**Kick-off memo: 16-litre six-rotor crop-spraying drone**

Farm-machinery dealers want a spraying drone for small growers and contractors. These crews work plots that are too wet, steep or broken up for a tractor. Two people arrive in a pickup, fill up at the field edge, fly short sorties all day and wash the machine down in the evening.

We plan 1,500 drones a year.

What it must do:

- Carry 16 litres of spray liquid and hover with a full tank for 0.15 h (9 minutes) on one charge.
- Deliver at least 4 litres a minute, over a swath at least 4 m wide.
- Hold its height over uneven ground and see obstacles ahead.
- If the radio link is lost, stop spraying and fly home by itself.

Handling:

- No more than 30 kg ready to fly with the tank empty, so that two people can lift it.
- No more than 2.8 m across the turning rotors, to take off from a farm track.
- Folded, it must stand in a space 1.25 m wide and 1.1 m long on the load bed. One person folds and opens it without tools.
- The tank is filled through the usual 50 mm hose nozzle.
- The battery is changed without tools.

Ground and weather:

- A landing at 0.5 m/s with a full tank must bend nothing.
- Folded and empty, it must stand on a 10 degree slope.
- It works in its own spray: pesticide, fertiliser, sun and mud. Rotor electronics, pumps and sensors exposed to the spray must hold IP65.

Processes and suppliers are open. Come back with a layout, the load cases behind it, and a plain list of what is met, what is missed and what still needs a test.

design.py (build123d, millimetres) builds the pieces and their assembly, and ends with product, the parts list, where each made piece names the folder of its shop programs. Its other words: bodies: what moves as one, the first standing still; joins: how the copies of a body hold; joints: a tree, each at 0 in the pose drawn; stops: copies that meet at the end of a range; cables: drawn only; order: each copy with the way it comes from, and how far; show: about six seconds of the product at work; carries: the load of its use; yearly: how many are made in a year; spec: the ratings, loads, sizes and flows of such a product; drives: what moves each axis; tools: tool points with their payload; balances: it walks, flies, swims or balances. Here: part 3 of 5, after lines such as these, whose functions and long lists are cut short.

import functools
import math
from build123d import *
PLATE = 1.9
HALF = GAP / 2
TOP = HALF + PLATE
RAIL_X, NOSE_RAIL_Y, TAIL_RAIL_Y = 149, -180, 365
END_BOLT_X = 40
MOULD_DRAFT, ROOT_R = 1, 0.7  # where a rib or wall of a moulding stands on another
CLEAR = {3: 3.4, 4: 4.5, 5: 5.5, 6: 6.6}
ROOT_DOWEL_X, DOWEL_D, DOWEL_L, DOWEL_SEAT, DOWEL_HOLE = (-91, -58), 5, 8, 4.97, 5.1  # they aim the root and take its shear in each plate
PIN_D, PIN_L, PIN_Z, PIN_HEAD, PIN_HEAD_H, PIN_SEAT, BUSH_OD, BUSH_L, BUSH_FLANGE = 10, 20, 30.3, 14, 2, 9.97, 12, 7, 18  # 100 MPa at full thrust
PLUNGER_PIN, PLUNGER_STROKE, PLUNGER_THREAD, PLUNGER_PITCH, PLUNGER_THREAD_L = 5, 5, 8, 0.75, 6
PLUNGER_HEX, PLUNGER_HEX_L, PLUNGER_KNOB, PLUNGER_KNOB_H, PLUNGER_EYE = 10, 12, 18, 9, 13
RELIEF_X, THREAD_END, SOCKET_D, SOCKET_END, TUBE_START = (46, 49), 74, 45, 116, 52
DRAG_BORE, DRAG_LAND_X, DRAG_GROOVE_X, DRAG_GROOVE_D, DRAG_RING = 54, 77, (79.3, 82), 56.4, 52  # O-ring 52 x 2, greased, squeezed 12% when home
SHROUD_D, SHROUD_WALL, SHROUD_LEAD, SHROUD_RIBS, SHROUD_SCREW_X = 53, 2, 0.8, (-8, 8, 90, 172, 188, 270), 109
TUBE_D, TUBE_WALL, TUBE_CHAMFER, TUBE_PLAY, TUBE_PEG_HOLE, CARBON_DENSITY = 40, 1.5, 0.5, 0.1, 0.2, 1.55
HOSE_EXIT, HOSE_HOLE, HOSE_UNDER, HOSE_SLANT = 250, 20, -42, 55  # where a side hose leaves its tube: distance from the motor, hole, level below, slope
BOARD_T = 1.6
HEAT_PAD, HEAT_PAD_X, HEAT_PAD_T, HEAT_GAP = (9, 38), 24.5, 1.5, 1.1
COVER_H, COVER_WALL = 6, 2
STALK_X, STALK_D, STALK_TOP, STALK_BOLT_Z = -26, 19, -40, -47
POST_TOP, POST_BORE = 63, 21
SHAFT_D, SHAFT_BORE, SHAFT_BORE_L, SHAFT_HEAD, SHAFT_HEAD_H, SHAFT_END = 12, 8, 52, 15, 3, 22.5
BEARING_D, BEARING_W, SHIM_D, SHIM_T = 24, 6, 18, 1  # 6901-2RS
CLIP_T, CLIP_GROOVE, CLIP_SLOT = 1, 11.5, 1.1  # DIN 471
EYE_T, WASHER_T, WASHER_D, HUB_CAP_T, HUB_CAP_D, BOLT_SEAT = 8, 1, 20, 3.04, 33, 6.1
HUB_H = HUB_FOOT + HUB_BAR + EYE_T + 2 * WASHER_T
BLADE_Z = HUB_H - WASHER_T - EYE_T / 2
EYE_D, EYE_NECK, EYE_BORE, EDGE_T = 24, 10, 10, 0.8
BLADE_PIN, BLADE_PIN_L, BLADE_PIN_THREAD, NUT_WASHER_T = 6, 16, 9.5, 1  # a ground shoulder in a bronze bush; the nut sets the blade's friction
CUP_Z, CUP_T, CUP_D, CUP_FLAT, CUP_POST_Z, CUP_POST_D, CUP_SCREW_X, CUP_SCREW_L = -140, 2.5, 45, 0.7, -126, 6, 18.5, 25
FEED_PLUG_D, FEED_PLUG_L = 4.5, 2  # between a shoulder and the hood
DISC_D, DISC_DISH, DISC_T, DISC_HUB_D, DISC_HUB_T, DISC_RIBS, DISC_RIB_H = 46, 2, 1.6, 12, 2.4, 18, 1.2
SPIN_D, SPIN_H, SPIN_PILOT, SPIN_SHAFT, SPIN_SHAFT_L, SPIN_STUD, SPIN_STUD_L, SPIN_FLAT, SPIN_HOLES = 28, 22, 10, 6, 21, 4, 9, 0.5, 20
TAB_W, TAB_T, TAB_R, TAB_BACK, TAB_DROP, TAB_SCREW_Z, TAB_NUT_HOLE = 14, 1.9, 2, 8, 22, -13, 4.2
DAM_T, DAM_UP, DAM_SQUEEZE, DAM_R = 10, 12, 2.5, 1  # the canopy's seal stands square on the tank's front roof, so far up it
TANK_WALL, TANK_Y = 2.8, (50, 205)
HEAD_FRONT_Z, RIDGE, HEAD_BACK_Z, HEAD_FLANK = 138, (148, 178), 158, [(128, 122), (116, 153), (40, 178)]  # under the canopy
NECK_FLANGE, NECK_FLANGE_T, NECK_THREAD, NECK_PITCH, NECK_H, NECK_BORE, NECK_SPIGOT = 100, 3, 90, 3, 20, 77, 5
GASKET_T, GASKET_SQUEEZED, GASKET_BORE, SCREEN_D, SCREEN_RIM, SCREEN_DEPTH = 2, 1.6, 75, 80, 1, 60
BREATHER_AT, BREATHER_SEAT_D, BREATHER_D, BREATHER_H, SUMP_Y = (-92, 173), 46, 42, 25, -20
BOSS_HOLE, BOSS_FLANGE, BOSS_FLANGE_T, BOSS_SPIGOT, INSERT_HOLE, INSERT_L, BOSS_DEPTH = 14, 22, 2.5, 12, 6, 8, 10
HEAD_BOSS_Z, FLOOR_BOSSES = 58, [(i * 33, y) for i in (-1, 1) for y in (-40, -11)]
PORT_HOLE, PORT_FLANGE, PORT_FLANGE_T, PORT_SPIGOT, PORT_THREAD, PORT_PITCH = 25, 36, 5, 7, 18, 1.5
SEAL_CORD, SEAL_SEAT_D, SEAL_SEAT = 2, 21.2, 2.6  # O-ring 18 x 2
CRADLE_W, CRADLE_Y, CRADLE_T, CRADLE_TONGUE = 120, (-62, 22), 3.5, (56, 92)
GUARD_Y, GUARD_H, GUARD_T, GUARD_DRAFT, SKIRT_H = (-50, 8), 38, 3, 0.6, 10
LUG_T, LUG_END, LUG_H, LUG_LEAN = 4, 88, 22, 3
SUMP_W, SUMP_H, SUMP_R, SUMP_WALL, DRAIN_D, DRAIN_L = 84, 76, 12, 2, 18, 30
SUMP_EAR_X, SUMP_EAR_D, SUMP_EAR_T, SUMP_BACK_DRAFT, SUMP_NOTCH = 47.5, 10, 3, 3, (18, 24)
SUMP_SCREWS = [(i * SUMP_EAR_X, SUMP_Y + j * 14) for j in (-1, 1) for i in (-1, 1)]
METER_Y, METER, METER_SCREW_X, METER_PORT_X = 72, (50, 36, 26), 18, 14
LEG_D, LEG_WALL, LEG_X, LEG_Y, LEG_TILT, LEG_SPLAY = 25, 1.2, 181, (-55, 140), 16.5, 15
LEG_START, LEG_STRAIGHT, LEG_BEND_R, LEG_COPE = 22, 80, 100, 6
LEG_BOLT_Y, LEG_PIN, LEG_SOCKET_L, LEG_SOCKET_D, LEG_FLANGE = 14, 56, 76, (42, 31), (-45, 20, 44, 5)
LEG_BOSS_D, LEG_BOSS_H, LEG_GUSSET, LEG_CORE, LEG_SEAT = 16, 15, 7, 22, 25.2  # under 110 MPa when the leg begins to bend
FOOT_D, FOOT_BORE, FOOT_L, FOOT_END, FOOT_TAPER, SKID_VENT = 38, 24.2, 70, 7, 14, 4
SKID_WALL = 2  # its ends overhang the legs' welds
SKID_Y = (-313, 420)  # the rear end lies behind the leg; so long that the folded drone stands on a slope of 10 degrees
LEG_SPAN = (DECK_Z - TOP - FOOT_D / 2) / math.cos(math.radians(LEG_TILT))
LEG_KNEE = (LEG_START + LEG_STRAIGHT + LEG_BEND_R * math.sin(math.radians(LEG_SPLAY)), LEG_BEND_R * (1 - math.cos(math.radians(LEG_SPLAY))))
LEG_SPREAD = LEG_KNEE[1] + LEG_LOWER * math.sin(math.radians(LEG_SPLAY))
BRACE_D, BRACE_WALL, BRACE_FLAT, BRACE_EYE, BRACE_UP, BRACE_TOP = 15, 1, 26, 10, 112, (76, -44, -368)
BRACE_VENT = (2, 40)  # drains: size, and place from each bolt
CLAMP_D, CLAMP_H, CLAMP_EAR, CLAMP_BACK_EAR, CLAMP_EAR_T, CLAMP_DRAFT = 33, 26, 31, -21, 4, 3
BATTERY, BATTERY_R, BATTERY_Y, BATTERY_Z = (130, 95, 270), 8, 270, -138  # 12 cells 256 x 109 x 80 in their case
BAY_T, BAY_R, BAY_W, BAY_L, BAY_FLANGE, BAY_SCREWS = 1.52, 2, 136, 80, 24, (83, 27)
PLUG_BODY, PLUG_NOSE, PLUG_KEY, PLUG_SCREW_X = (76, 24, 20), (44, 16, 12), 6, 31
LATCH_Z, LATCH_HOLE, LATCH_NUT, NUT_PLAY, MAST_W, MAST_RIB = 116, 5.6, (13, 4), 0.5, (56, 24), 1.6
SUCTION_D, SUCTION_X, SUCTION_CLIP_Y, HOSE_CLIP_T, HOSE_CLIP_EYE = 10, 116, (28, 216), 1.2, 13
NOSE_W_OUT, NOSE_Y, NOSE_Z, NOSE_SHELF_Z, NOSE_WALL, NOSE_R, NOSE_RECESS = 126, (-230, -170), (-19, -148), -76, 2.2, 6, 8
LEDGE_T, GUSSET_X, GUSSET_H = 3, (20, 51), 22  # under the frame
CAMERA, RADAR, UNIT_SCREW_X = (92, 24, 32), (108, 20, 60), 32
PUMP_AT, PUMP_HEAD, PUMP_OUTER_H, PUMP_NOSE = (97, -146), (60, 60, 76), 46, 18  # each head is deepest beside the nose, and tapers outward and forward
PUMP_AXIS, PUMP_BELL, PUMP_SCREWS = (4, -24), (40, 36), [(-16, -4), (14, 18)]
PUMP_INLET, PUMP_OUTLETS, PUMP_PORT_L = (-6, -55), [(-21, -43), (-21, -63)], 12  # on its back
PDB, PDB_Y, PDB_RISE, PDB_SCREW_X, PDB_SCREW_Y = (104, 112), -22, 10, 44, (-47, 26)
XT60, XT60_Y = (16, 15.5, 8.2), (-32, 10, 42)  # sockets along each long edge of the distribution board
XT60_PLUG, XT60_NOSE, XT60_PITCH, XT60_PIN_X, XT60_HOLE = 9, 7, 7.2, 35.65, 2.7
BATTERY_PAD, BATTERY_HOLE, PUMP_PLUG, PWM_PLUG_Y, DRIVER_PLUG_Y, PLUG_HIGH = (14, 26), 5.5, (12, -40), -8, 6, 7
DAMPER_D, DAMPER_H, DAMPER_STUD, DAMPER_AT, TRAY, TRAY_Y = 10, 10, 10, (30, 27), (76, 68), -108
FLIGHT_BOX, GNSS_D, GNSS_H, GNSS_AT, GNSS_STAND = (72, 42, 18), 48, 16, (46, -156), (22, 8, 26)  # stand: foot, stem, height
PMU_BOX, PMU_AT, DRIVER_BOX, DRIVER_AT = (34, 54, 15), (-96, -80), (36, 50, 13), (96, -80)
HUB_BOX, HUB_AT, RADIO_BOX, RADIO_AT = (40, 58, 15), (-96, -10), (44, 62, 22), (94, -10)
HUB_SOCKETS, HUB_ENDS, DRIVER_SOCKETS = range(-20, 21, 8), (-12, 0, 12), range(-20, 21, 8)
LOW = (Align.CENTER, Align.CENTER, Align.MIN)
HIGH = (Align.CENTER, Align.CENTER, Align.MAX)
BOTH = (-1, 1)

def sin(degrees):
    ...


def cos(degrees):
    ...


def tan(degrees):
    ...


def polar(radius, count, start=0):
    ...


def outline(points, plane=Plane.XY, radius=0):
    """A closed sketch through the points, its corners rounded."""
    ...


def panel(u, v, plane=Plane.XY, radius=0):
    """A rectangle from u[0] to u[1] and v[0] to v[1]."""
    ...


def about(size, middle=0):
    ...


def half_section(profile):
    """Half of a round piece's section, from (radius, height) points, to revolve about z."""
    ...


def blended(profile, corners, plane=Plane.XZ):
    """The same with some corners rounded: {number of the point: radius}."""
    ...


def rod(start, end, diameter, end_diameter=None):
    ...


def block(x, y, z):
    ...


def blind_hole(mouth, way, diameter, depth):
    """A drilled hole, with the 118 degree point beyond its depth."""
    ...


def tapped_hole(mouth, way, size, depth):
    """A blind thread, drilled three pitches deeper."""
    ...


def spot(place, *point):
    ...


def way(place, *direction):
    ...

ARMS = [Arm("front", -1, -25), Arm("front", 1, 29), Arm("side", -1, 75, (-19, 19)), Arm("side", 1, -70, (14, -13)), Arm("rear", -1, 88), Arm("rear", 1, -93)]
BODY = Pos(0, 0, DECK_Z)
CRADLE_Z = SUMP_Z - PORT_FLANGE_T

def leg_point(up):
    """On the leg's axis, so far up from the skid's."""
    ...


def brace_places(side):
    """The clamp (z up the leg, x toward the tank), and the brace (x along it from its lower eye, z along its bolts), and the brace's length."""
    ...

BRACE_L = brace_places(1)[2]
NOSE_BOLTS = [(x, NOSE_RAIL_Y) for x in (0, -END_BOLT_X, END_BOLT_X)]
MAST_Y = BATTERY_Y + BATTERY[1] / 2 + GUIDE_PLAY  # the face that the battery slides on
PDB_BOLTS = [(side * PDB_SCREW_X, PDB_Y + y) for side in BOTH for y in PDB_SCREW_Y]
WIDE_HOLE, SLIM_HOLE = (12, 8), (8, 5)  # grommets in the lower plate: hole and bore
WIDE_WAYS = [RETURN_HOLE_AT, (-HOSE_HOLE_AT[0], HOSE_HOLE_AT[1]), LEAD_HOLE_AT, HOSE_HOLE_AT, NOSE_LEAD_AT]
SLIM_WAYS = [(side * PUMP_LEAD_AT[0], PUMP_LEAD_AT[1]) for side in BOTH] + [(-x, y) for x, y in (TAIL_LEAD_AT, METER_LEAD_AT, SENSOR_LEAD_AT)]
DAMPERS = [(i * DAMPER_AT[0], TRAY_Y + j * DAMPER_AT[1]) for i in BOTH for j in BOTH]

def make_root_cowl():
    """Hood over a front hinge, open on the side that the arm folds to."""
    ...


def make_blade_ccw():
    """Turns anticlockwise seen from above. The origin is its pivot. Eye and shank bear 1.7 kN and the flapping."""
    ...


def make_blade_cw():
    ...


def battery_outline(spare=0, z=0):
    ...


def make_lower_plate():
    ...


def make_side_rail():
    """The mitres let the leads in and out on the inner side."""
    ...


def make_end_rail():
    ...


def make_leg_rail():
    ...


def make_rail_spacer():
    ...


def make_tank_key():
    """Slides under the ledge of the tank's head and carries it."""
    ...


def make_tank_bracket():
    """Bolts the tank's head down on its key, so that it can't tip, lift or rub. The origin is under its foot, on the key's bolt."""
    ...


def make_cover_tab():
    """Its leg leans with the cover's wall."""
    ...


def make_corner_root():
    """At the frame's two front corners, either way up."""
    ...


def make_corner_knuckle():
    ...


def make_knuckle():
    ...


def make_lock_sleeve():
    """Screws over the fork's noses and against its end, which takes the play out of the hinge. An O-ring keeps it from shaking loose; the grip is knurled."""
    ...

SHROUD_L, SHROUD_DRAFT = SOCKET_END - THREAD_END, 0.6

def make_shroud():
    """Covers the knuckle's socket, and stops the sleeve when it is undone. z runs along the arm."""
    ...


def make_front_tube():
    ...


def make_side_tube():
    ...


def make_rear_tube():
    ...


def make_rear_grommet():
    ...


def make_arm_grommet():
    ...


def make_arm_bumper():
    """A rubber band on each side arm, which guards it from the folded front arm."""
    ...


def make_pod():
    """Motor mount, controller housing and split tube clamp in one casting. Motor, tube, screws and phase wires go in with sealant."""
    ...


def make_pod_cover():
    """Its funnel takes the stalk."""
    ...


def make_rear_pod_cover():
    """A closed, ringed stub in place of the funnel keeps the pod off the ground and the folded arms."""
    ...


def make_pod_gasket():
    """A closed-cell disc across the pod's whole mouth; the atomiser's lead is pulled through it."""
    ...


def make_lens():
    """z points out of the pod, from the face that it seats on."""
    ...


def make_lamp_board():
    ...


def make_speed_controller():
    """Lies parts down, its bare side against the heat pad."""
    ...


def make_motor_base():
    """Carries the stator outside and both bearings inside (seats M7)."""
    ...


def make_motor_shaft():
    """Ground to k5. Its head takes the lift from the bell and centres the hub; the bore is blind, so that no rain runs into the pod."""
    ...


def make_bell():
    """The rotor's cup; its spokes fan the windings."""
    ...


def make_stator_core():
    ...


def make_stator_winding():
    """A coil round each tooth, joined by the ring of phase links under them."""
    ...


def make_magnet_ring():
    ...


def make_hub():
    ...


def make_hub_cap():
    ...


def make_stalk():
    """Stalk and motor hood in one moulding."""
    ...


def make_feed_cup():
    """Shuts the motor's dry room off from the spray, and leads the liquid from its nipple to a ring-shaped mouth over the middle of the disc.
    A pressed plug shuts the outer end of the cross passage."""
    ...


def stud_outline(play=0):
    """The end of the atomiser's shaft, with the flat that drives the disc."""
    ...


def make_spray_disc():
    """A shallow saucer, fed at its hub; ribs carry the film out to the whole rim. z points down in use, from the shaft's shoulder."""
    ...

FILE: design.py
PORT_OUTSIDE = [(PORT_HOLE / 2 - 0.6, -PORT_SPIGOT), (PORT_HOLE / 2 - 0.1, 0.5 - PORT_SPIGOT), (PORT_HOLE / 2 - 0.1, 0), (PORT_FLANGE / 2, 0),
                (PORT_FLANGE / 2, PORT_FLANGE_T)]
PORT_SEAL = [(SEAL_SEAT_D / 2 + 0.4, PORT_FLANGE_T), (SEAL_SEAT_D / 2, PORT_FLANGE_T - 0.4), (SEAL_SEAT_D / 2, PORT_FLANGE_T - SEAL_SEAT),
             (PORT_THREAD / 2, PORT_FLANGE_T - SEAL_SEAT)]


def make_tank_port():
    """Spin-welded boss with M18 x 1.5 and an O-ring's seat, for the breather, the strainer and the level sensor."""
    with BuildPart() as port:
        revolve(half_section(PORT_OUTSIDE + PORT_SEAL + [(PORT_THREAD / 2, -PORT_SPIGOT)]), Axis.Z)
    return port.part


BOSS_OUTSIDE = [(BOSS_HOLE / 2 - 0.6, -BOSS_SPIGOT), (BOSS_HOLE / 2 - 0.1, 0.5 - BOSS_SPIGOT), (BOSS_HOLE / 2 - 0.1, 0), (BOSS_FLANGE / 2, 0), (BOSS_FLANGE / 2, BOSS_FLANGE_T)]


def make_tank_boss():
    """Spin-welded and blind, so that its brass insert stays dry."""
    with BuildPart() as boss:
        revolve(half_section([(0, -BOSS_SPIGOT), *BOSS_OUTSIDE, (0, BOSS_FLANGE_T)]), Axis.Z)
        add(blind_hole((0, 0, BOSS_FLANGE_T), (0, 0, -1), INSERT_HOLE, BOSS_DEPTH), mode=Mode.SUBTRACT)
    return boss.part


def brace_eye(side):
    """The place of the upper bolt of a brace."""
    return brace_places(side)[1] * Pos(BRACE_L, 0, 0)


def lug_face(side):
    """z points from the brace's flat into the cradle's lug, which lies behind it."""
    eye = brace_eye(side)
    return eye * Rot(180 * (way(eye, 0, 0, 1).Y < 0), 0, 0) * Pos(0, 0, BRACE_WALL)


def lug_wall(side):
    """The leaning wall that a lug stands on; it faces outward."""
    return Plane((side * CRADLE_W / 2, 0, CRADLE_Z), z_dir=(side * cos(LUG_LEAN), 0, sin(LUG_LEAN)))


def cradle_lug(side):
    """An ear in the plane of the brace's flat, on a short wall from the front guard."""
    face, wall, low = Plane(lug_face(side)), lug_wall(side), CRADLE_Z - LUG_H
    with BuildPart() as ear:
        profile = [(0, CRADLE_Z), (LUG_END, CRADLE_Z), (LUG_END - 1, low + 7), (LUG_END - 8, low), (0, low)]
        extrude(outline([(side * x, z) for x, z in profile], Plane.XZ), CRADLE_W, both=True)
        for plane in (face, wall.offset(-1)):
            split(bisect_by=plane)
    with BuildPart() as lug:
        extrude(outline([(GUARD_Y[0] - 0.5, CRADLE_Z), (0, CRADLE_Z), (0, low), (GUARD_Y[0], low)], Plane.YZ), CRADLE_W, both=True)
        split(bisect_by=wall, keep=Keep.BOTTOM)
        split(bisect_by=wall.offset(-GUARD_T))
        add(ear.part)
        split(bisect_by=face.offset(LUG_T), keep=Keep.BOTTOM)
    return lug.part


def cradle_guard(side):
    """Two cheeks beside the sump cover, tied by a skirt."""
    under, near, far = CRADLE_Z - CRADLE_T, SUMP_W / 2 + 1, CRADLE_W / 2 - 1
    front, back = about(GUARD_Y[1] - GUARD_Y[0] + GUARD_T, sum(GUARD_Y) / 2)
    plan = [(near, front), (far, front), (far, back), (near, back), (near, back - GUARD_T), (far - GUARD_T, back - GUARD_T), (far - GUARD_T, front + GUARD_T), (near, front + GUARD_T)]
    gap = [(front + 8, under - SKIRT_H), (back - 8, under - SKIRT_H), (back - 5, under - GUARD_H - 5), (front + 5, under - GUARD_H - 5)]
    with BuildPart() as guard:
        extrude(outline([(side * x, y) for x, y in plan], Plane.XY.offset(under), 1), GUARD_H, dir=(0, 0, -1), taper=GUARD_DRAFT)
        extrude(outline(gap, Plane.YZ, 3), CRADLE_W, both=True, mode=Mode.SUBTRACT)
        split(bisect_by=Plane((side * (far - 8), 0, under - GUARD_H), z_dir=(-side * cos(32), 0, sin(32))))
    return guard.part


def cradle_moulding():
    under, pad = CRADLE_Z - CRADLE_T, CRADLE_T + PORT_FLANGE_T - BOSS_FLANGE_T
    with BuildPart() as cradle:
        with BuildSketch(Plane.XY.offset(CRADLE_Z)):
            add(panel(about(CRADLE_W), CRADLE_Y, radius=8))
            add(panel(about(CRADLE_TONGUE[0]), (0, CRADLE_TONGUE[1]), radius=8))
        extrude(amount=CRADLE_T, dir=(0, 0, -1), taper=MOULD_DRAFT)
        add([cradle_guard(side) for side in BOTH])
        fillet([edge for wire in cradle.faces().sort_by_distance((0, 0, under))[0].inner_wires() for edge in wire.edges()], ROOT_R)
        add([cradle_lug(side) for side in BOTH])
        for places, size, high in ((SUMP_SCREWS, 7, pad - 0.3), (FLOOR_BOSSES, BOSS_HOLE - 2, pad)):
            with Locations(*[(x, y, CRADLE_Z) for x, y in places]):
                Cone(size / 2, size / 2 - 0.1, high - CRADLE_T, align=LOW)
        holes = [(k * METER_SCREW_X, METER_Y, CLEAR[3]) for k in BOTH] + [(*at, 2.3) for at in SUMP_SCREWS] + [(*at, CLEAR[5]) for at in FLOOR_BOSSES]
        for x, y, size in holes:
            with Locations((x, y, under)):
                Cylinder(size / 2, pad, align=LOW, mode=Mode.SUBTRACT)
        add(rod((0, SUMP_Y, under), (0, SUMP_Y, CRADLE_Z), STRAINER_NECK + 2.2, STRAINER_NECK + 2), mode=Mode.SUBTRACT)
    return cradle.part


def make_sump_cradle():
    """Bolted to four bosses in the tank's floor, clear of the outlet; ties both braces together, and takes the flow meter and the sump cover."""
    with BuildPart() as cradle:
        add(cradle_moulding())
        with Locations(*[lug_face(side) for side in BOTH]):
            Cylinder(CLEAR[5] / 2, 3 * LUG_T, mode=Mode.SUBTRACT)
    return cradle.part


def sump_cup(wall=0):
    """The cover's outside, or with its wall the room in it; the back wall leans more, for the notch in it."""
    def section(down):
        inset, back = (SUMP_W / 2 - wall - down * tan(draft) for draft in (MOULD_DRAFT, SUMP_BACK_DRAFT))
        return panel(about(2 * inset), (-inset, back), Plane.XY.offset(-down), SUMP_R - wall)
    with BuildPart() as cup:
        loft([section(0), section(SUMP_H - wall)])
        fillet(cup.edges().group_by(Axis.Z)[0], 8 - wall)
    return cup.part


def make_sump_cover():
    """Hides the strainer; the drain cock comes out underneath, the hose at the back. The origin is the middle of its rim."""
    ears = [(x, y - SUMP_Y) for x, y in SUMP_SCREWS]
    with BuildPart() as cover:
        add(sump_cup())
        with BuildSketch():
            with Locations(*[(0, y) for _, y in ears[::2]]):
                SlotCenterToCenter(2 * SUMP_EAR_X, SUMP_EAR_D)
        extrude(amount=SUMP_EAR_T, dir=(0, 0, -1), taper=MOULD_DRAFT)
        add(sump_cup(SUMP_WALL), mode=Mode.SUBTRACT)
        with Locations(*ears):
            Cylinder(3.2 / 2, 3 * SUMP_EAR_T, mode=Mode.SUBTRACT)
        Cylinder(DRAIN_D / 2 + 1, 3 * SUMP_H, mode=Mode.SUBTRACT)  # it drains the cover too
        wide, deep = SUMP_NOTCH
        notch = [(-wide / 2, -deep), (wide / 2, -deep), (wide / 2 + 2, deep), (-wide / 2 - 2, deep)]
        extrude(outline(notch, Plane.XZ.offset(-SUMP_W / 2), 6), 8, both=True, mode=Mode.SUBTRACT)
    return cover.part


# ================================================================ landing gear
FLANGE = Rot(0, LEG_TILT, 0)  # the plate's underside, seen from the leg socket
LEG_BOLT_X = RAIL_X - LEG_X


def leg_socket_outside():
    back, front, wide, thick = LEG_FLANGE
    with BuildPart() as part:
        add(rod((0, 0, -LEG_SOCKET_L), (0, 0, -LEG_START - 14), LEG_SOCKET_D[1]))
        add(rod((0, 0, -LEG_START - 14), (0, 0, 10), LEG_SOCKET_D[1], LEG_SOCKET_D[0]))
        add(rod((0, 0, -LEG_SOCKET_L), (0, 0, 8 - LEG_SOCKET_L), LEG_SOCKET_D[1] + 3))
        add(rod((0, -17, -LEG_PIN), (0, 17, -LEG_PIN), 10))
        with BuildSketch(Plane(FLANGE)):
            with Locations(((back + front) / 2, 0)):
                RectangleRounded(front - back, wide, 6)
        extrude(amount=-thick)
        extrude(panel(about(LEG_BOSS_D, LEG_BOLT_X), (-LEG_BOSS_H, 0), Plane(FLANGE * Rot(90, 0, 0)), 1), wide / 2, both=True)  # a bar for the two threads
        gusset = spot(FLANGE, back + 3, 0, -thick + 1)
        extrude(outline([(gusset.X, gusset.Z), (0, -4), (0, -LEG_PIN), (-12, -LEG_PIN)], Plane.XZ), LEG_GUSSET / 2, both=True)
        split(bisect_by=Plane(FLANGE), keep=Keep.BOTTOM)
    return part.part

def leg_socket_casting():
    with BuildPart() as part:
        add(leg_socket_outside())
        add(rod((0, 0, -LEG_SOCKET_L), (0, 0, 20), LEG_CORE), mode=Mode.SUBTRACT)
    return part.part


def make_leg_socket():
    """z runs up the leg, whose end stands on the step in the bore."""
    with BuildPart() as part:
        add(leg_socket_casting())
        add(rod((0, 0, -LEG_SOCKET_L), (0, 0, -LEG_START), LEG_SEAT), mode=Mode.SUBTRACT)
        add(rod((0, -20, -LEG_PIN), (0, 20, -LEG_PIN), CLEAR[4]), mode=Mode.SUBTRACT)
        for k in BOTH:
            add(rod(spot(FLANGE, LEG_BOLT_X, k * LEG_BOLT_Y, 1), spot(FLANGE, LEG_BOLT_X, k * LEG_BOLT_Y, -LEG_BOSS_H - 1), 5), mode=Mode.SUBTRACT)  # M5
    return part.part


def make_leg():
    """Straight in its socket, then splayed; its foot is notched to the skid."""
    knee = Vector(0, 0, -LEG_START - LEG_STRAIGHT)
    with BuildPart() as leg:
        with BuildLine() as path:
            Line((0, 0, -LEG_START), knee)
            TangentArc(knee, (0, LEG_KNEE[1], -LEG_KNEE[0]), tangent=(0, 0, -1))
            Line((0, LEG_KNEE[1], -LEG_KNEE[0]), leg_point(LEG_COPE))
        with BuildSketch(Plane.XY.offset(-LEG_START)):
            Circle(LEG_D / 2)
            Circle(LEG_D / 2 - LEG_WALL, mode=Mode.SUBTRACT)
        sweep(path=path.line)
        add(rod((0, LEG_SPREAD - 40, -LEG_SPAN), (0, LEG_SPREAD + 40, -LEG_SPAN), LEG_D), mode=Mode.SUBTRACT)
        add(rod((0, -20, -LEG_PIN), (0, 20, -LEG_PIN), CLEAR[4]), mode=Mode.SUBTRACT)
    return leg.part


SKID_VENTS = [LEG_Y[0] - LEG_SPREAD + 3, LEG_Y[1] + LEG_SPREAD - 3]  # under the legs, for welding


def make_skid():
    with BuildPart() as skid:
        add(rod((0, SKID_Y[0], 0), (0, SKID_Y[1], 0), LEG_D))
        add(rod((0, SKID_Y[0], 0), (0, SKID_Y[1], 0), LEG_D - 2 * SKID_WALL), mode=Mode.SUBTRACT)
        for y in SKID_VENTS:
            add(rod((0, y, 0), (0, y, LEG_D), SKID_VENT), mode=Mode.SUBTRACT)
    return skid.part


def make_foot():
    """Rubber boot, stretched over the end of a skid. The origin is the floor of its bore."""
    r, bore = FOOT_D / 2, FOOT_BORE / 2
    with BuildPart() as foot:
        revolve(outline([(3, -FOOT_END), (r - 0.3, -FOOT_END), (r, FOOT_L - FOOT_END - FOOT_TAPER), (r - 3.5, FOOT_L - FOOT_END), (bore, FOOT_L - FOOT_END), (bore, 0),
                         (3, 0)], Plane.XZ), Axis.Z)
        fillet(foot.faces().sort_by(Axis.Z)[0].outer_wire().edges(), 4)
    return foot.part


def make_brace():
    """A tube pressed flat at both ends. x runs from the lower bolt to the upper."""
    wide, flat, round_at = math.pi * (BRACE_D - BRACE_WALL) / 2 + BRACE_WALL, BRACE_FLAT - BRACE_EYE, BRACE_FLAT - BRACE_EYE + 1.2 * BRACE_D
    def section(x, pressed, wall):
        with BuildSketch(Plane.YZ.offset(x)) as sketch:
            if pressed:
                SlotOverall(wide - 2 * wall, max(2 * (BRACE_WALL - wall), 0.02))
            else:
                SlotOverall(BRACE_D - 2 * wall + 0.02, BRACE_D - 2 * wall)
        return sketch.sketch
    with BuildPart() as brace:
        loft([section(x, pressed, 0) for x, pressed in ((-BRACE_EYE, 1), (flat, 1), (round_at, 0), (BRACE_L - round_at, 0), (BRACE_L - flat, 1),
                                                        (BRACE_L + BRACE_EYE, 1))], ruled=True)
        loft([section(x, pressed, BRACE_WALL) for x, pressed in ((flat, 1), (round_at, 0), (BRACE_L - round_at, 0), (BRACE_L - flat, 1))], ruled=True, mode=Mode.SUBTRACT)
        with Locations((0, 0), (BRACE_L, 0)):
            Cylinder(CLEAR[5] / 2, BRACE_D, mode=Mode.SUBTRACT)
        with Locations((BRACE_VENT[1], 0), (BRACE_L - BRACE_VENT[1], 0)):
            Cylinder(BRACE_VENT[0] / 2, 2 * BRACE_D, mode=Mode.SUBTRACT)
    return brace.part


def make_brace_clamp():
    """Half of a clamp; the bolt through the long ears also pinches the brace's flat."""
    face = Plane.XZ.offset(-BRACE_WALL)
    with BuildPart() as clamp:
        Cylinder(CLAMP_D / 2, 2 * CLAMP_H)
        extrude(panel(about(2 * CLAMP_D), about(CLAMP_H), face), CLAMP_D, dir=(0, 1, 0), taper=CLAMP_DRAFT, mode=Mode.INTERSECT)
        with BuildSketch(face):
            with Locations(((CLAMP_EAR + CLAMP_BACK_EAR + 3) / 2, 0)):
                SlotCenterToCenter(CLAMP_EAR - CLAMP_BACK_EAR - 3, 18)
        extrude(amount=CLAMP_EAR_T, dir=(0, 1, 0), taper=CLAMP_DRAFT)
        Cylinder(LEG_D / 2, 2 * CLAMP_H, mode=Mode.SUBTRACT)
        for x, size in ((CLAMP_EAR, 5), (CLAMP_BACK_EAR, 4)):
            add(rod((x, 0, 0), (x, BRACE_WALL + CLAMP_EAR_T, 0), CLEAR[size]), mode=Mode.SUBTRACT)
    return clamp.part


# ================================================================ nose and avionics
CAMERA_AT = (0, NOSE_Y[0] + NOSE_RECESS, NOSE_SHELF_Z + 2 + CAMERA[2] / 2)
RADAR_AT = (0, NOSE_Y[0] + 2, (NOSE_SHELF_Z - NOSE_WALL + NOSE_Z[1] + NOSE_WALL) / 2)
NOSE_BACKS = [(CAMERA_AT[1] + CAMERA[1], CAMERA_AT[2]), (RADAR_AT[1] + RADAR[1], RADAR_AT[2])]  # y and z where each unit is screwed on


def nose_bay(x, z, back, radius):
    """A box that narrows from the housing's face to its back."""
    with BuildPart() as bay:
        extrude(panel(x, z, Plane.XZ.offset(-NOSE_Y[0]), radius), back - NOSE_Y[0], dir=(0, 1, 0), taper=MOULD_DRAFT)
    return bay.part


def gusset(x, foot, tip):
    """A rib under the ledge, from y and z of its foot to those of its tip, with a round free edge."""
    with BuildPart() as rib:
        for (y, z), thick in ((foot, NOSE_WALL - 0.2), (tip, NOSE_WALL - 0.8)):
            with BuildSketch(Plane.XZ.offset(-y)):
                add(panel(about(thick, x), (z, -TOP - 0.3)))
        loft()
        fillet(rib.faces().sort_by(Axis.Z)[0].edges().sort_by(SortBy.LENGTH)[-2:], 0.6)
    return rib.part


def make_nose_housing():
    """Two bays that open forward: camera and lamps above, obstacle radar below. It hangs by a ribbed ledge under the frame."""
    (_, end), (top, bottom), w = NOSE_Y, NOSE_Z, NOSE_WALL
    (upper, _), (lower, _) = NOSE_BACKS
    back, shelf, lean = upper + w, NOSE_SHELF_Z - w, tan(MOULD_DRAFT)
    under = lambda y: -TOP - LEDGE_T + (y - NOSE_RAIL_Y) * lean
    side = [(NOSE_Y[0], top), (back - 0.4, top), (back - 0.1, -TOP), (end, -TOP), (end, under(end)), (back, under(back)), (back, shelf), (lower + w, shelf - 0.3),
            (lower + w, bottom), (NOSE_Y[0], bottom)]
    with BuildPart() as nose:
        add(nose_bay(about(NOSE_W_OUT), (bottom, top), end, NOSE_R))
        extrude(blended(side, {2: ROOT_R, 5: w, 7: w / 2}, Plane.YZ), NOSE_W_OUT, both=True, mode=Mode.INTERSECT)
        for x in (k * x for x in GUSSET_X for k in BOTH):
            add(gusset(x, (back - 1, under(back) - GUSSET_H), (end - 2, under(end) + 1)))
            fillet(nose.edges(Select.NEW), ROOT_R)
        for z, floor in (((NOSE_SHELF_Z, top - w), upper), ((bottom + w, shelf), lower)):
            bay = nose_bay(about(NOSE_W_OUT - 2 * w), z, floor, NOSE_R - w)
            add(bay.fillet(w / 2, bay.edges().group_by(Axis.Y)[-1]), mode=Mode.SUBTRACT)
        for y, z in NOSE_BACKS:
            for x, size in ((-UNIT_SCREW_X, CLEAR[3]), (UNIT_SCREW_X, CLEAR[3]), (0, 12)):
                add(rod((x, y - 1, z), (x, y + w + 1, z), size), mode=Mode.SUBTRACT)
        for x, y in NOSE_BOLTS:
            add(rod((x, y, -TOP), (x, y, -TOP - LEDGE_T - 1), CLEAR[4]), mode=Mode.SUBTRACT)
    return nose.part


def make_controller_tray():
    with BuildPart() as tray:
        extrude(panel(about(TRAY[0]), about(TRAY[1]), radius=7), PLATE, dir=(0, 0, 1))
        with Locations(*[(x, y - TRAY_Y) for x, y in DAMPERS]):
            Cylinder(CLEAR[4] / 2, 10, mode=Mode.SUBTRACT)
    return tray.part


def make_distribution_board():
    with BuildPart() as board:
        extrude(panel(about(PDB[0]), about(PDB[1]), radius=4), BOARD_T, dir=(0, 0, 1))
        with Locations(*[(x, y - PDB_Y) for x, y in PDB_BOLTS]):
            Cylinder(3.2 / 2, 10, mode=Mode.SUBTRACT)
        with Locations(*[(k * BATTERY_PAD[0], BATTERY_PAD[1]) for k in BOTH]):
            Cylinder(BATTERY_HOLE / 2, 10, mode=Mode.SUBTRACT)
        with Locations(*[(i * XT60_PIN_X, y + j * XT60_PITCH / 2) for i in BOTH for j in BOTH for y in XT60_Y]):
            Cylinder(XT60_HOLE / 2, 10, mode=Mode.SUBTRACT)
    return board.part


# ================================================================ standard parts
def hex_socket(z, flats):
    with BuildSketch(Plane.XY.offset(z)) as socket:
        RegularPolygon(flats / 2, 6, major_radius=False)
    return socket.sketch


def shank(size, length):
    tip = 0.12 * size
    return [(0, -length), (size / 2 - tip, -length), (size / 2, tip - length), (size / 2, 0)]


@functools.cache
def cap_screw(size, length):
    """ISO 4762"""
    head, key = {3: (5.5, 2.5), 4: (7, 3), 5: (8.5, 4), 6: (10, 5)}[size]
    with BuildPart() as screw:
        revolve(half_section(shank(size, length) + [(head / 2, 0), (head / 2, 0.9 * size), (head / 2 - 0.1 * size, size), (0, size)]), Axis.Z)
        extrude(hex_socket(size, key), -0.55 * size, mode=Mode.SUBTRACT)
    return screw.part


@functools.cache
def button_screw(size, length):
    """ISO 7380"""
    head, high, key = {3: (5.7, 1.65, 2), 4: (7.6, 2.2, 2.5), 5: (9.5, 2.75, 3)}[size]
    with BuildPart() as screw:
        revolve(half_section(shank(size, length) + [(head / 2, 0), (head / 2, 0.15 * high), (0.42 * head, 0.55 * high), (0.21 * head, high), (0, high)]), Axis.Z)
        extrude(hex_socket(high, key), -0.6 * high, mode=Mode.SUBTRACT)
    return screw.part


@functools.cache
def tapping_screw(length):
    """2.9, pan head"""
    with BuildPart() as screw:
        revolve(half_section([(0, -length), (0.3, -length), (1.45, 2.3 - length), (1.45, 0), (2.75, 0), (2.75, 1.4), (1.8, 2.4), (0, 2.4)]), Axis.Z)
        with Locations((0, 0, 2.4)):
            Box(2.8, 0.6, 2.6, mode=Mode.SUBTRACT)
            Box(0.6, 2.8, 2.6, mode=Mode.SUBTRACT)
    return screw.part


@functools.cache
def lock_nut(size):
    """ISO 10511"""
    flats, body, high = {3: (5.5, 2.4, 3.9), 4: (7, 3.2, 5), 5: (8, 4.7, 6.2), 6: (10, 5.2, 7)}[size]
    with BuildPart() as nut:
        extrude(hex_socket(0, flats), body)
        with Locations((0, 0, body)):
            Cone(0.47 * flats, 0.4 * flats, high - body, align=LOW)
        Cylinder(size / 2, 3 * high, mode=Mode.SUBTRACT)
    return nut.part


def ring(bore, outside, high):
    with BuildPart() as part:
        revolve(half_section([(bore / 2, 0), (outside / 2, 0), (outside / 2, high), (bore / 2, high)]), Axis.Z)
    return part.part


def make_outer_ring():
    """With the balls and both seals, which lie under its faces."""
    with BuildPart() as part:
        add(ring(16.3, BEARING_D, BEARING_W))
        for z in (0, BEARING_W):
            add(rod((0, 0, z - 0.3), (0, 0, z + 0.3), POST_BORE), mode=Mode.SUBTRACT)
    return part.part


def make_clinch_nut():
    with BuildPart() as nut:
        revolve(half_section([(1.5, -0.9), (TAB_NUT_HOLE / 2, -0.9), (TAB_NUT_HOLE / 2, 0), (3.15, 0), (3.15, 1.5), (1.5, 1.5)]), Axis.Z)
    return nut.part


def make_latch_nut():
    """ISO 4035"""
    flats, high = LATCH_NUT
    with BuildPart() as nut:
        extrude(hex_socket(0, flats), high)
        revolve(half_section([(PLUNGER_THREAD / 2, 0), (flats / 2, 0), (flats / 2 + 1.4, 0.8), (flats / 2 + 1.4, high - 0.8), (flats / 2, high), (PLUNGER_THREAD / 2, high)]),
                Axis.Z, mode=Mode.INTERSECT)
    return nut.part


def make_standoff():
    with BuildPart() as post:
        extrude(hex_socket(0, 5.5), PDB_RISE)
        Cylinder(3 / 2, 3 * PDB_RISE, mode=Mode.SUBTRACT)
    return post.part


def shoulder_screw(size, length, thread, thread_length, undercut, head, head_high, key):
    """The shoulder's end is at z = 0."""
    neck = 0.38 * thread
    shoulder = [(thread / 2, -undercut), (neck, -undercut), (neck, 0), (size / 2 - 0.24, 0), (size / 2, 0.24), (size / 2, length)]
    cap = [(head / 2, length), (head / 2, length + head_high - 0.5), (head / 2 - 0.5, length + head_high), (0, length + head_high)]
    with BuildPart() as screw:
        revolve(half_section(shank(thread, thread_length)[:3] + shoulder + cap), Axis.Z)
        extrude(hex_socket(length + head_high, key), -0.6 * head_high, mode=Mode.SUBTRACT)
    return screw.part


def make_hinge_pin():
    """The origin is under its head; the thread is for a puller."""
    r = PIN_D / 2
    with BuildPart() as pin:
        revolve(half_section([(0, -PIN_L), (r - 0.3, -PIN_L), (r, 1 - PIN_L), (r, 0), (PIN_HEAD / 2, 0), (PIN_HEAD / 2, PIN_HEAD_H - 0.5), (PIN_HEAD / 2 - 0.5, PIN_HEAD_H),
                              (0, PIN_HEAD_H)]), Axis.Z)
        add(tapped_hole((0, 0, PIN_HEAD_H), (0, 0, -1), 5, 8), mode=Mode.SUBTRACT)
    return pin.part


def make_dowel():
    """ISO 2338"""
    with BuildPart() as dowel:
        Cylinder(DOWEL_D / 2, DOWEL_L, align=LOW)
        chamfer(dowel.edges().filter_by(GeomType.CIRCLE), 0.3)
    return dowel.part


def make_plunger_body():
    """The origin is the face that it seats on; its thread points to -z."""
    with BuildPart() as body:
        extrude(hex_socket(0, PLUNGER_HEX), PLUNGER_HEX_L)
        Cylinder(PLUNGER_THREAD / 2, PLUNGER_THREAD_L, align=HIGH)
        Cylinder(PLUNGER_PIN / 2 + 0.03, 3 * PLUNGER_HEX_L, mode=Mode.SUBTRACT)
    return body.part


def make_plunger_pin():
    """Sprung out. Pulled and given a quarter turn, its knob rests in a notch."""
    r, tip, knob, top = PLUNGER_PIN / 2, -PLUNGER_THREAD_L - PLUNGER_STROKE, PLUNGER_KNOB / 2, PLUNGER_HEX_L + PLUNGER_KNOB_H
    with BuildPart() as pin:
        revolve(half_section([(0, tip), (r - 0.5, tip), (r, tip + 0.5), (r, PLUNGER_HEX_L), (knob - 3, PLUNGER_HEX_L), (knob - 3, top - 5), (knob, top - 3), (knob, top - 1),
                              (knob - 2, top), (0, top)]), Axis.Z)
    return pin.part


def make_hinge_bush():
    with BuildPart() as bush:
        revolve(half_section([(PIN_D / 2, 1), (BUSH_FLANGE / 2, 1), (BUSH_FLANGE / 2, 0), (BUSH_OD / 2, 0), (BUSH_OD / 2, 1.6 - BUSH_L), (BUSH_OD / 2 - 0.2, 1 - BUSH_L),
                              (PIN_D / 2, 1 - BUSH_L)]), Axis.Z)
    return bush.part


def make_circlip():
    inner = CLIP_GROOVE / 2
    with BuildPart() as clip:
        with BuildSketch():
            with Locations((0, 0.36)):
                Circle(inner + 1.44)
            with Locations((-3.35, -0.6 * inner), (3.35, -0.6 * inner)):
                Rectangle(3.4, inner + 3.3, align=(Align.CENTER, Align.MAX))
            Circle(inner + 3.3, mode=Mode.INTERSECT)
            Circle(inner, mode=Mode.SUBTRACT)
            Rectangle(3.3, 4 * inner, align=(Align.CENTER, Align.MAX), mode=Mode.SUBTRACT)
            with Locations((-3.35, -6.5), (3.35, -6.5)):
                Circle(0.85, mode=Mode.SUBTRACT)  # for the pliers
        extrude(amount=CLIP_T)
    return clip.part


def panel_grommet(hole, bore):
    """For a 2 mm panel, whose middle is at z = 0; its cone leads it in from above."""
    r = hole / 2
    with BuildPart() as grommet:
        revolve(half_section([(bore / 2, 3), (r + 1.2, 3), (r + 2, 2.2), (r + 2, 1), (r, 1), (r, -1), (r + 0.7, -1), (r - 0.7, -4), (bore / 2, -4)]), Axis.Z)
    return grommet.part


def make_exit_grommet():
    """Bent to the arm's tube, whose axis is x."""
    bore = TUBE_D - 2 * TUBE_WALL
    with BuildPart() as grommet:
        for outer, inner, size in ((TUBE_D + 3, TUBE_D, HOSE_HOLE + 4), (TUBE_D, bore, HOSE_HOLE), (bore, bore - 3, HOSE_HOLE + 1.4)):
            add(ring(inner, outer, TUBE_D).moved(Rot(0, 90, 0) * Pos(0, 0, -TUBE_D / 2)) & rod((0, 0, 0), (0, 0, -TUBE_D), size))
        Hole(15 / 2)
    return grommet.part


def make_hose_clip():
    """Drawn closed; it lies on z = 0 with the hose along y, and its screw at +x."""
    middle = SUCTION_D / 2 + HOSE_CLIP_T
    with BuildPart() as clip:
        with BuildSketch(Plane.XZ):
            add(panel((0, HOSE_CLIP_EYE + 5), (0, 2 * HOSE_CLIP_T)))
            with Locations((0, middle)):
                Circle(middle)
                Circle(SUCTION_D / 2, mode=Mode.SUBTRACT)
        extrude(amount=5, both=True)
        fillet(clip.edges().filter_by(Axis.Z).group_by(Axis.X)[-1], 4)
        with Locations((HOSE_CLIP_EYE, 0)):
            Hole(4.4 / 2)
    return clip.part


def o_ring(bore):
    with BuildPart() as seal:
        Torus((bore + SEAL_CORD) / 2, SEAL_CORD / 2)
    return seal.part


def make_feed_plug():
    r = FEED_PLUG_D / 2 + 0.03
    with BuildPart() as plug:
        revolve(half_section([(r - 0.4, 0), (r, 0), (r, FEED_PLUG_L - 0.3), (r - 0.3, FEED_PLUG_L), (0, FEED_PLUG_L), (0, FEED_PLUG_L - 0.4), (r - 0.4, FEED_PLUG_L - 0.4)]), Axis.Z)
    return plug.part


# ================================================================ bought units
def case(size, radius=4, edge=1.5):
    """A cased module standing on z = 0."""
    with BuildPart() as box:
        extrude(panel(about(size[0]), about(size[1]), radius=radius), size[2], dir=(0, 0, 1))
        chamfer(box.edges().group_by(Axis.Z)[-1], edge)
    return box.part


def module(size, sockets):
    """With keyed sockets at (x, y) on its sides."""
    with BuildPart() as box:
        add(case(size))
        with Locations(*[(x, y, size[2] / 2 - 1) for x, y in sockets]):
            Box(6, 6, 4, mode=Mode.SUBTRACT)
    return box.part


def make_flight_controller():
    return module(FLIGHT_BOX, [(k * FLIGHT_BOX[0] / 2, y) for k in BOTH for y in (-12, 0, 12)] + [(0, FLIGHT_BOX[1] / 2)])


def make_can_hub():
    return module(HUB_BOX, [(HUB_BOX[0] / 2, y) for y in HUB_SOCKETS] + [(x, k * HUB_BOX[1] / 2) for x in HUB_ENDS for k in BOTH])


def make_power_unit():
    return module(PMU_BOX, [*((PMU_BOX[0] / 2, y) for y in (-16, -5, 16)), (0, PMU_BOX[1] / 2)])


def make_atomiser_driver():
    return module(DRIVER_BOX, [(-DRIVER_BOX[0] / 2, y) for y in DRIVER_SOCKETS])


def make_radio():
    with BuildPart() as radio:
        add(module(RADIO_BOX, [(-RADIO_BOX[0] / 2, y) for y in (-20, -10, 0)]))
        with Locations((0, -6, RADIO_BOX[2])):  # cooling fan
            Cylinder(17, 8, mode=Mode.SUBTRACT)
            Cylinder(6, 4, align=HIGH)
            with PolarLocations(11, 7):
                Box(13, 1.5, 4, rotation=(0, 0, 25), align=HIGH)
        for k in BOTH:
            add(rod((k * 12, 22, RADIO_BOX[2]), (k * 12, 22, RADIO_BOX[2] + 30), 8, 6))  # aerials
    return radio.part


def make_satellite_receiver():
    """Its stand lifts the antenna over the flight controller, and the compass away from the power leads."""
    foot, stem, high = GNSS_STAND
    with BuildPart() as puck:
        revolve(half_section([(0, 0), (foot / 2, 0), (foot / 2, 2), (stem / 2, 5), (stem / 2, high), (GNSS_D / 2, high), (GNSS_D / 2, high + GNSS_H), (0, high + GNSS_H)]), Axis.Z)
        fillet(puck.edges().sort_by(Axis.Z)[-1], 6)
    return puck.part


def make_camera():
    """Looks toward -y; the origin is the middle of its face."""
    with BuildPart() as camera:
        extrude(panel(about(CAMERA[0]), about(CAMERA[2]), Plane.XZ, 6), CAMERA[1], dir=(0, 1, 0))
        add(rod((0, 0, 0), (0, -5, 0), 26, 24))
        add(rod((0, -2, 0), (0, -5, 0), 10, 18), mode=Mode.SUBTRACT)
        for k in BOTH:
            for z in (-7, 7):
                add(rod((k * 31, 3, z), (k * 31, 0, z), 5, 12), mode=Mode.SUBTRACT)  # lamps
            add(rod((k * UNIT_SCREW_X, CAMERA[1], 0), (k * UNIT_SCREW_X, CAMERA[1] - 7, 0), 3), mode=Mode.SUBTRACT)
    return camera.part


def radar(screw_x, screw):
    """Looks toward -y; the origin is the middle of its face."""
    with BuildPart() as unit:
        extrude(panel(about(RADAR[0]), about(RADAR[2]), Plane.XZ, 6), RADAR[1], dir=(0, 1, 0))
        chamfer(unit.edges().group_by(Axis.Y)[0], 2.5)
        extrude(panel(about(RADAR[0] - 28), about(RADAR[2] - 22), Plane.XZ, 4), 0.8, dir=(0, 1, 0), mode=Mode.SUBTRACT)
        for k in BOTH:
            add(rod((k * screw_x, RADAR[1], 0), (k * screw_x, RADAR[1] - 9, 0), screw), mode=Mode.SUBTRACT)
    return unit.part


def make_terrain_radar():
    with BuildPart() as unit:
        add(radar(END_BOLT_X, 4))
        add(rod((0, RADAR[1], 0), (0, RADAR[1] - 12, 0), 10), mode=Mode.SUBTRACT)  # socket for a nut between its bolts
    return unit.part


def plug_face(play=0):
    """Two cut corners let the battery in one way round only."""
    x, y = PLUG_NOSE[0] / 2 + play, PLUG_NOSE[1] / 2 + play
    return outline([(-x, y), (-x, PLUG_KEY - y), (PLUG_KEY - x, -y), (x - PLUG_KEY, -y), (x, PLUG_KEY - y), (x, y)], radius=2)


def make_battery():
    """Handle on top, socket underneath; the origin is the middle of its base."""
    _, deep, high = BATTERY
    with BuildPart() as pack:
        extrude(battery_outline(), high, dir=(0, 0, 1))
        chamfer(pack.edges().group_by(Axis.Z)[0], 4)
        extrude(panel(about(100), (high - 20, high + 24), Plane.XZ, 10), 8, both=True)
        extrude(panel(about(80), (high, high + 16), Plane.XZ, 4), 9, both=True, mode=Mode.SUBTRACT)
        for y in BOTH:
            for x in range(-45, 46, 15):
                add(block(about(5, x), about(3, y * deep / 2), (20, high - 80)), mode=Mode.SUBTRACT)  # cooling grooves
        add(rod((0, deep / 2, LATCH_Z - BATTERY_Z), (0, deep / 2 - PLUNGER_STROKE - 1, LATCH_Z - BATTERY_Z), LATCH_HOLE), mode=Mode.SUBTRACT)  # for the latch
        add(block(about(PLUG_BODY[0]), about(PLUG_NOSE[1] + 2), (0, 4)), mode=Mode.SUBTRACT)
        extrude(plug_face(0.2), PLUG_NOSE[2] - BAY_T, dir=(0, 0, 1), mode=Mode.SUBTRACT)
    return pack.part


def make_battery_connector():
    with BuildPart() as plug:
        extrude(panel(about(PLUG_BODY[0]), about(PLUG_BODY[1]), radius=4), PLUG_BODY[2], dir=(0, 0, -1))
        extrude(plug_face(), PLUG_NOSE[2], dir=(0, 0, 1))
        chamfer(plug.edges().group_by(Axis.Z)[-1], 1.5)
        with Locations(*[(k * PLUG_SCREW_X, 0, 0) for k in BOTH]):
            Hole(4 / 2, 9)
    return plug.part


def xt60_face(inset=0):
    """Keyed by two cut corners."""
    y, low, high, cut = XT60[1] / 2 - inset, inset, XT60[2] - inset, 2.5 - inset / 2
    return outline([(-y, low), (y - cut, low), (y, low + cut), (y, high - cut), (y - cut, high), (-y, high)], Plane.YZ)


def make_arm_socket():
    with BuildPart() as socket:
        extrude(xt60_face(), XT60[0], dir=(-1, 0, 0))
        extrude(xt60_face(0.8), XT60_NOSE, dir=(-1, 0, 0), mode=Mode.SUBTRACT)
    return socket.part


def make_arm_plug():
    with BuildPart() as plug:
        extrude(xt60_face(), XT60_PLUG, dir=(1, 0, 0))
        extrude(xt60_face(0.78), XT60_NOSE, dir=(-1, 0, 0))
    return plug.part


def pump_section(y, inset=0, rise=0):
    x, high = PUMP_HEAD[0] / 2, PUMP_HEAD[2]
    corners = [(inset - x, min(-inset, 0)), (x - inset - rise, min(-inset, 0)), (x - inset - rise, inset + rise - PUMP_OUTER_H), (inset - x, inset + rise - high)]
    return outline(corners, Plane.XZ.offset(-y), 7)


def make_right_pump():
    """Diaphragm, eccentric and check valves inside; the origin is the middle of its foot, the motor stands toward +y."""
    (front, back), (x, z) = about(PUMP_HEAD[1]), PUMP_AXIS
    with BuildPart() as pump:
        loft([pump_section(front, 3, 10), pump_section(front + PUMP_NOSE), pump_section(back)], ruled=True)
        for y in (front + PUMP_NOSE + 2, back - 16):  # the joints of its three covers
            extrude(pump_section(y, -0.8), 4, dir=(0, 1, 0))
        add(rod((x - 10, front, z - 2), (x - 10, front - 3, z - 2), 26, 22))
        add(rod((x, back, z), (x, back + PUMP_BELL[1] - 4, z), PUMP_BELL[0] - 9))  # stator
        add(rod((x, 0, z), (x, 4 * back, z), 6.06), mode=Mode.SUBTRACT)
        for (u, v), size in ((PUMP_INLET, 13), *((at, 11) for at in PUMP_OUTLETS)):
            add(rod((u, back - 2, v), (u, back + PUMP_PORT_L, v), size))
        with Locations(*PUMP_SCREWS):
            Hole(4 / 2, 9)
    return pump.part


def make_left_pump():
    with BuildPart() as pump:
        add(make_right_pump())
        mirror(about=Plane.YZ, mode=Mode.REPLACE)
    return pump.part


def make_pump_rotor():
    """z is its axis, from the open end of the bell."""
    r, long = PUMP_BELL[0] / 2, PUMP_BELL[1] - 1
    with BuildPart() as rotor:
        revolve(half_section([(0, -26), (3, -26), (3, long - 2.5), (r - 4, long - 2.5), (r - 4, 0), (r, 0), (r, long - 2), (r - 2, long), (0, long)]), Axis.Z)
        with Locations(*[(x, y, long) for x, y in polar(11, 5)]):
            Hole(3.5, 3)
    return rotor.part


STRAINER_D, STRAINER_H, STRAINER_NECK, STRAINER_PORT_Z = 52, 70, 30, 13


def make_strainer():
    """Bowl, mesh and drain cock. Its neck is screwed tight on the port; then the outlet's ring is turned on its seals to face the flow meter.
    z points down from the cradle's underside, the outlet toward -y."""
    stem = CRADLE_T + PORT_FLANGE_T + PORT_SPIGOT
    with BuildPart() as unit:
        revolve(half_section([(6, -stem), (PORT_THREAD / 2, -stem), (PORT_THREAD / 2, -CRADLE_T), (STRAINER_NECK / 2, -CRADLE_T), (STRAINER_NECK / 2, 1),
                              (STRAINER_D / 2, 1), (STRAINER_D / 2, 24), (STRAINER_D / 2 - 3, 26),
                              (STRAINER_D / 2 - 5, STRAINER_H), (DRAIN_D / 2 - 2, STRAINER_H), (DRAIN_D / 2 - 2, SUMP_H + 6), (DRAIN_D / 2, SUMP_H + 7),
                              (DRAIN_D / 2, SUMP_H + DRAIN_L - 2), (DRAIN_D / 2 - 2, SUMP_H + DRAIN_L), (0, SUMP_H + DRAIN_L), (0, STRAINER_H - 3),
                              (STRAINER_D / 2 - 8, STRAINER_H - 3), (STRAINER_D / 2 - 6, 4), (6, 4)]), Axis.Z)
        add(rod((0, 2 - STRAINER_D / 2, STRAINER_PORT_Z), (0, -10 - STRAINER_D / 2, STRAINER_PORT_Z), 15))
        add(rod((0, 0, STRAINER_PORT_Z), (0, -STRAINER_D, STRAINER_PORT_Z), 9), mode=Mode.SUBTRACT)
    return unit.part


def make_flow_meter():
    """One inlet toward -y and two outlets; the origin is the middle of its top."""
    with BuildPart() as meter:
        extrude(panel(about(METER[0]), about(METER[1]), radius=6), METER[2], dir=(0, 0, -1))
        for x, k in ((0, -1), (-METER_PORT_X, 1), (METER_PORT_X, 1)):
            add(rod((x, k * (METER[1] / 2 - 1), -STRAINER_PORT_Z), (x, k * (METER[1] / 2 + 9), -STRAINER_PORT_Z), 14))
        with Locations(*[(k * METER_SCREW_X, 0, 0) for k in BOTH]):
            Hole(3 / 2, 8)
    return meter.part


SENSOR_D, SENSOR_L = 24, 22


def make_level_sensor():
    """Reads the head of liquid over the sump."""
    with BuildPart() as sensor:
        extrude(hex_socket(0, SENSOR_D), 6)
        Cylinder(SENSOR_D / 2 - 3, SENSOR_L, align=LOW)
        Cylinder(PORT_THREAD / 2, PORT_FLANGE_T + PORT_SPIGOT, align=HIGH)
    return sensor.part


def make_breather():
    """Lets air in as the tank empties, and nothing out."""
    r = BREATHER_D / 2
    with BuildPart() as breather:
        revolve(half_section([(0, -PORT_FLANGE_T - PORT_SPIGOT), (PORT_THREAD / 2, -PORT_FLANGE_T - PORT_SPIGOT), (PORT_THREAD / 2, 0), (r, 0), (r, BREATHER_H - 4),
                              (r - 4, BREATHER_H), (0, BREATHER_H)]), Axis.Z)
        with PolarLocations(r + 1, 12, 15):
            Cylinder(2, BREATHER_H, align=LOW, mode=Mode.SUBTRACT)
    return breather.part


def make_filler_screen():
    r = NECK_BORE / 2 - 0.1
    with BuildPart() as basket:
        revolve(half_section([(0, -SCREEN_DEPTH), (r - 9, -SCREEN_DEPTH), (r, -6), (r, 0), (SCREEN_D / 2, 0), (SCREEN_D / 2, SCREEN_RIM), (r - 1, SCREEN_RIM),
                              (r - 1, -6), (r - 10, 1 - SCREEN_DEPTH), (0, 1 - SCREEN_DEPTH)]), Axis.Z)
        with Locations((0, 0, -SCREEN_DEPTH)):
            with GridLocations(11, 11, 4, 4):
                Box(8, 8, 4, mode=Mode.SUBTRACT)
    return basket.part


def make_damper():
    with BuildPart() as damper:
        Cylinder(DAMPER_D / 2, DAMPER_H, align=LOW)
        add(rod((0, 0, -DAMPER_STUD), (0, 0, DAMPER_H + DAMPER_STUD), 4))
    return damper.part


def make_spinner_motor():
    """A potted motor in a closed can, with a lip seal in its pilot. z runs along the shaft, from the face that it seats on."""
    with BuildPart() as motor:
        Cylinder(SPIN_D / 2, SPIN_H, align=HIGH)
        chamfer(motor.edges().sort_by(Axis.Z)[0], 1)
        Cylinder(SPIN_PILOT / 2, CUP_T - 0.5, align=LOW)
        Cylinder(SPIN_SHAFT / 2 + 0.03, 2 * (SPIN_H - 2), mode=Mode.SUBTRACT)
        for k in BOTH:
            add(rod((k * SPIN_HOLES / 2, 0, 0), (k * SPIN_HOLES / 2, 0, -6.5), 3), mode=Mode.SUBTRACT)
    return motor.part


def make_spinner_shaft():
    with BuildPart() as shaft:
        add(rod((0, 0, 2.2 - SPIN_H), (0, 0, SPIN_SHAFT_L), SPIN_SHAFT))
        extrude(stud_outline().moved(Pos(0, 0, SPIN_SHAFT_L)), SPIN_STUD_L, dir=(0, 0, 1))
    return shaft.part


# ================================================================ places of the small things
FLIP = Rot(180, 0, 0)
TO_X = Rot(0, 90, 0)  # z becomes x
PDB_Z = -HALF + PDB_RISE
TRAY_Z = TOP + DAMPER_H
SUMP_RIM = CRADLE_Z - CRADLE_T
SKID_X = LEG_X + LEG_SPAN * sin(LEG_TILT)
ROOF_SLOPE = math.degrees(math.atan2(RIDGE[1] - HEAD_FRONT_Z, RIDGE[0] - TANK_Y[0]))
DAM = Pos(0, TANK_Y[0], HEAD_FRONT_Z) * Rot(ROOF_SLOPE, 0, 0) * Pos(0, DAM_UP, 0) * Rot(90, 0, 0)
LATCH = Pos(0, MAST_Y + PLUNGER_THREAD_L, LATCH_Z) * Rot(-90, 0, 0)
PLUG = Pos(0, BATTERY_Y, BATTERY_Z - BAY_T)
PUMPS = [Pos(side * PUMP_AT[0], PUMP_AT[1], -TOP) for side in BOTH]
PUMP_ROTORS = [pump * Pos(side * PUMP_AXIS[0], PUMP_HEAD[1] / 2 + 1, PUMP_AXIS[1]) * Rot(-90, 0, 0) for side, pump in zip(BOTH, PUMPS)]
XT60_PLACES = [Pos(arm.side * PDB[0] / 2, PDB_Y + XT60_Y[k // 2], PDB_Z + BOARD_T) * Rot(0, 0, 180 * (arm.side < 0)) for k, arm in enumerate(ARMS)]
LEGS = [(side, end) for side in BOTH for end in (0, 1)]
CORNERS = [arm for arm in ARMS if arm.station != "side"]
PIVOTS = [pivot for arm in ARMS for pivot in arm.pivots]
SHROUD_SEAT = SHROUD_D / 2 - (SHROUD_SCREW_X - THREAD_END - 3) * tan(SHROUD_DRAFT)
FUNNEL_SEAT = STALK_D / 2 + COVER_WALL + 0.35
DISC_SEAT = SPIN_SHAFT_L + DISC_HUB_T
BLADE_PIN_Z = HUB_H + HUB_CAP_T - BLADE_Z - BLADE_PIN_L

if __name__ == "__main__":
    corner_knuckle, side_knuckle = make_corner_knuckle(), make_knuckle()
    lock_sleeve, shroud, corner_root, plunger_body, plunger_pin = make_lock_sleeve(), make_shroud(), make_corner_root(), make_plunger_body(), make_plunger_pin()

    front_tube, side_tube, rear_tube, bumper, cowl = make_front_tube(), make_side_tube(), make_rear_tube(), make_arm_bumper(), make_root_cowl()
    pod, pod_cover, lens, lamp_board, speed_controller = make_pod(), make_pod_cover(), make_lens(), make_lamp_board(), make_speed_controller()
    rear_pod_cover, motor_base, motor_shaft, bell = make_rear_pod_cover(), make_motor_base(), make_motor_shaft(), make_bell()
    stator_core, stator_winding, magnet_ring = make_stator_core(), make_stator_winding(), make_magnet_ring()
    hub, hub_cap, blade_ccw, blade_cw = make_hub(), make_hub_cap(), make_blade_ccw(), make_blade_cw()
    stalk, feed_cup, disc, spinner_motor, spinner_shaft = make_stalk(), make_feed_cup(), make_spray_disc(), make_spinner_motor(), make_spinner_shaft()
    tank_boss, tank_bracket, insert = make_tank_boss(), make_tank_bracket(), ring(5, INSERT_HOLE, -INSERT_L)
    side_rail, end_rail, leg_rail, tank_key, cover_tab, tank_port = make_side_rail(), make_end_rail(), make_leg_rail(), make_tank_key(), make_cover_tab(), make_tank_port()
    leg_socket, leg, skid, foot, brace, brace_clamp = make_leg_socket(), make_leg(), make_skid(), make_foot(), make_brace(), make_brace_clamp()
    pump_rotor, receiver, damper, standoff, clinch_nut = make_pump_rotor(), make_satellite_receiver(), make_damper(), make_standoff(), make_clinch_nut()
    hinge_pin, hinge_bush, dowel = make_hinge_pin(), make_hinge_bush(), make_dowel()
    blade_bolt, blade_bush = shoulder_screw(BLADE_PIN, BLADE_PIN_L, 5, BLADE_PIN_THREAD, 2, 10, 4.5, 3), ring(BLADE_PIN + 0.03, EYE_BORE + 0.04, EYE_T)
    circlip, feed_plug, nut_washer = make_circlip(), make_feed_plug(), ring(5.3, 10, NUT_WASHER_T)
    inner_ring, outer_ring = ring(SHAFT_D, 15.8, BEARING_W), make_outer_ring()
    shim, blade_washer = ring(SHAFT_D + 0.05, SHIM_D, SHIM_T), ring(6.4, WASHER_D, WASHER_T)
    wide_grommet, slim_grommet, exit_grommet, hose_clip = panel_grommet(*WIDE_HOLE), panel_grommet(*SLIM_HOLE), make_exit_grommet(), make_hose_clip()
    rear_grommet, arm_grommet, pod_gasket = make_rear_grommet(), make_arm_grommet(), make_pod_gasket()
    rail_spacer, port_seal, drag_ring = make_rail_spacer(), o_ring(PORT_THREAD), o_ring(DRAG_RING)
    heat_pad, arm_socket, arm_plug = case((*HEAT_PAD, HEAT_PAD_T), 2, 0.1), make_arm_socket(), make_arm_plug()

    assembly = Compound(children=[
        BODY * make_lower_plate(),  # Lower plate-1
        *[BODY * Pos(*at, -HALF - PLATE / 2) * wide_grommet for at in WIDE_WAYS],  # Wide grommet
        *[BODY * Pos(*at, -HALF - PLATE / 2) * slim_grommet for at in SLIM_WAYS],  # Slim grommet
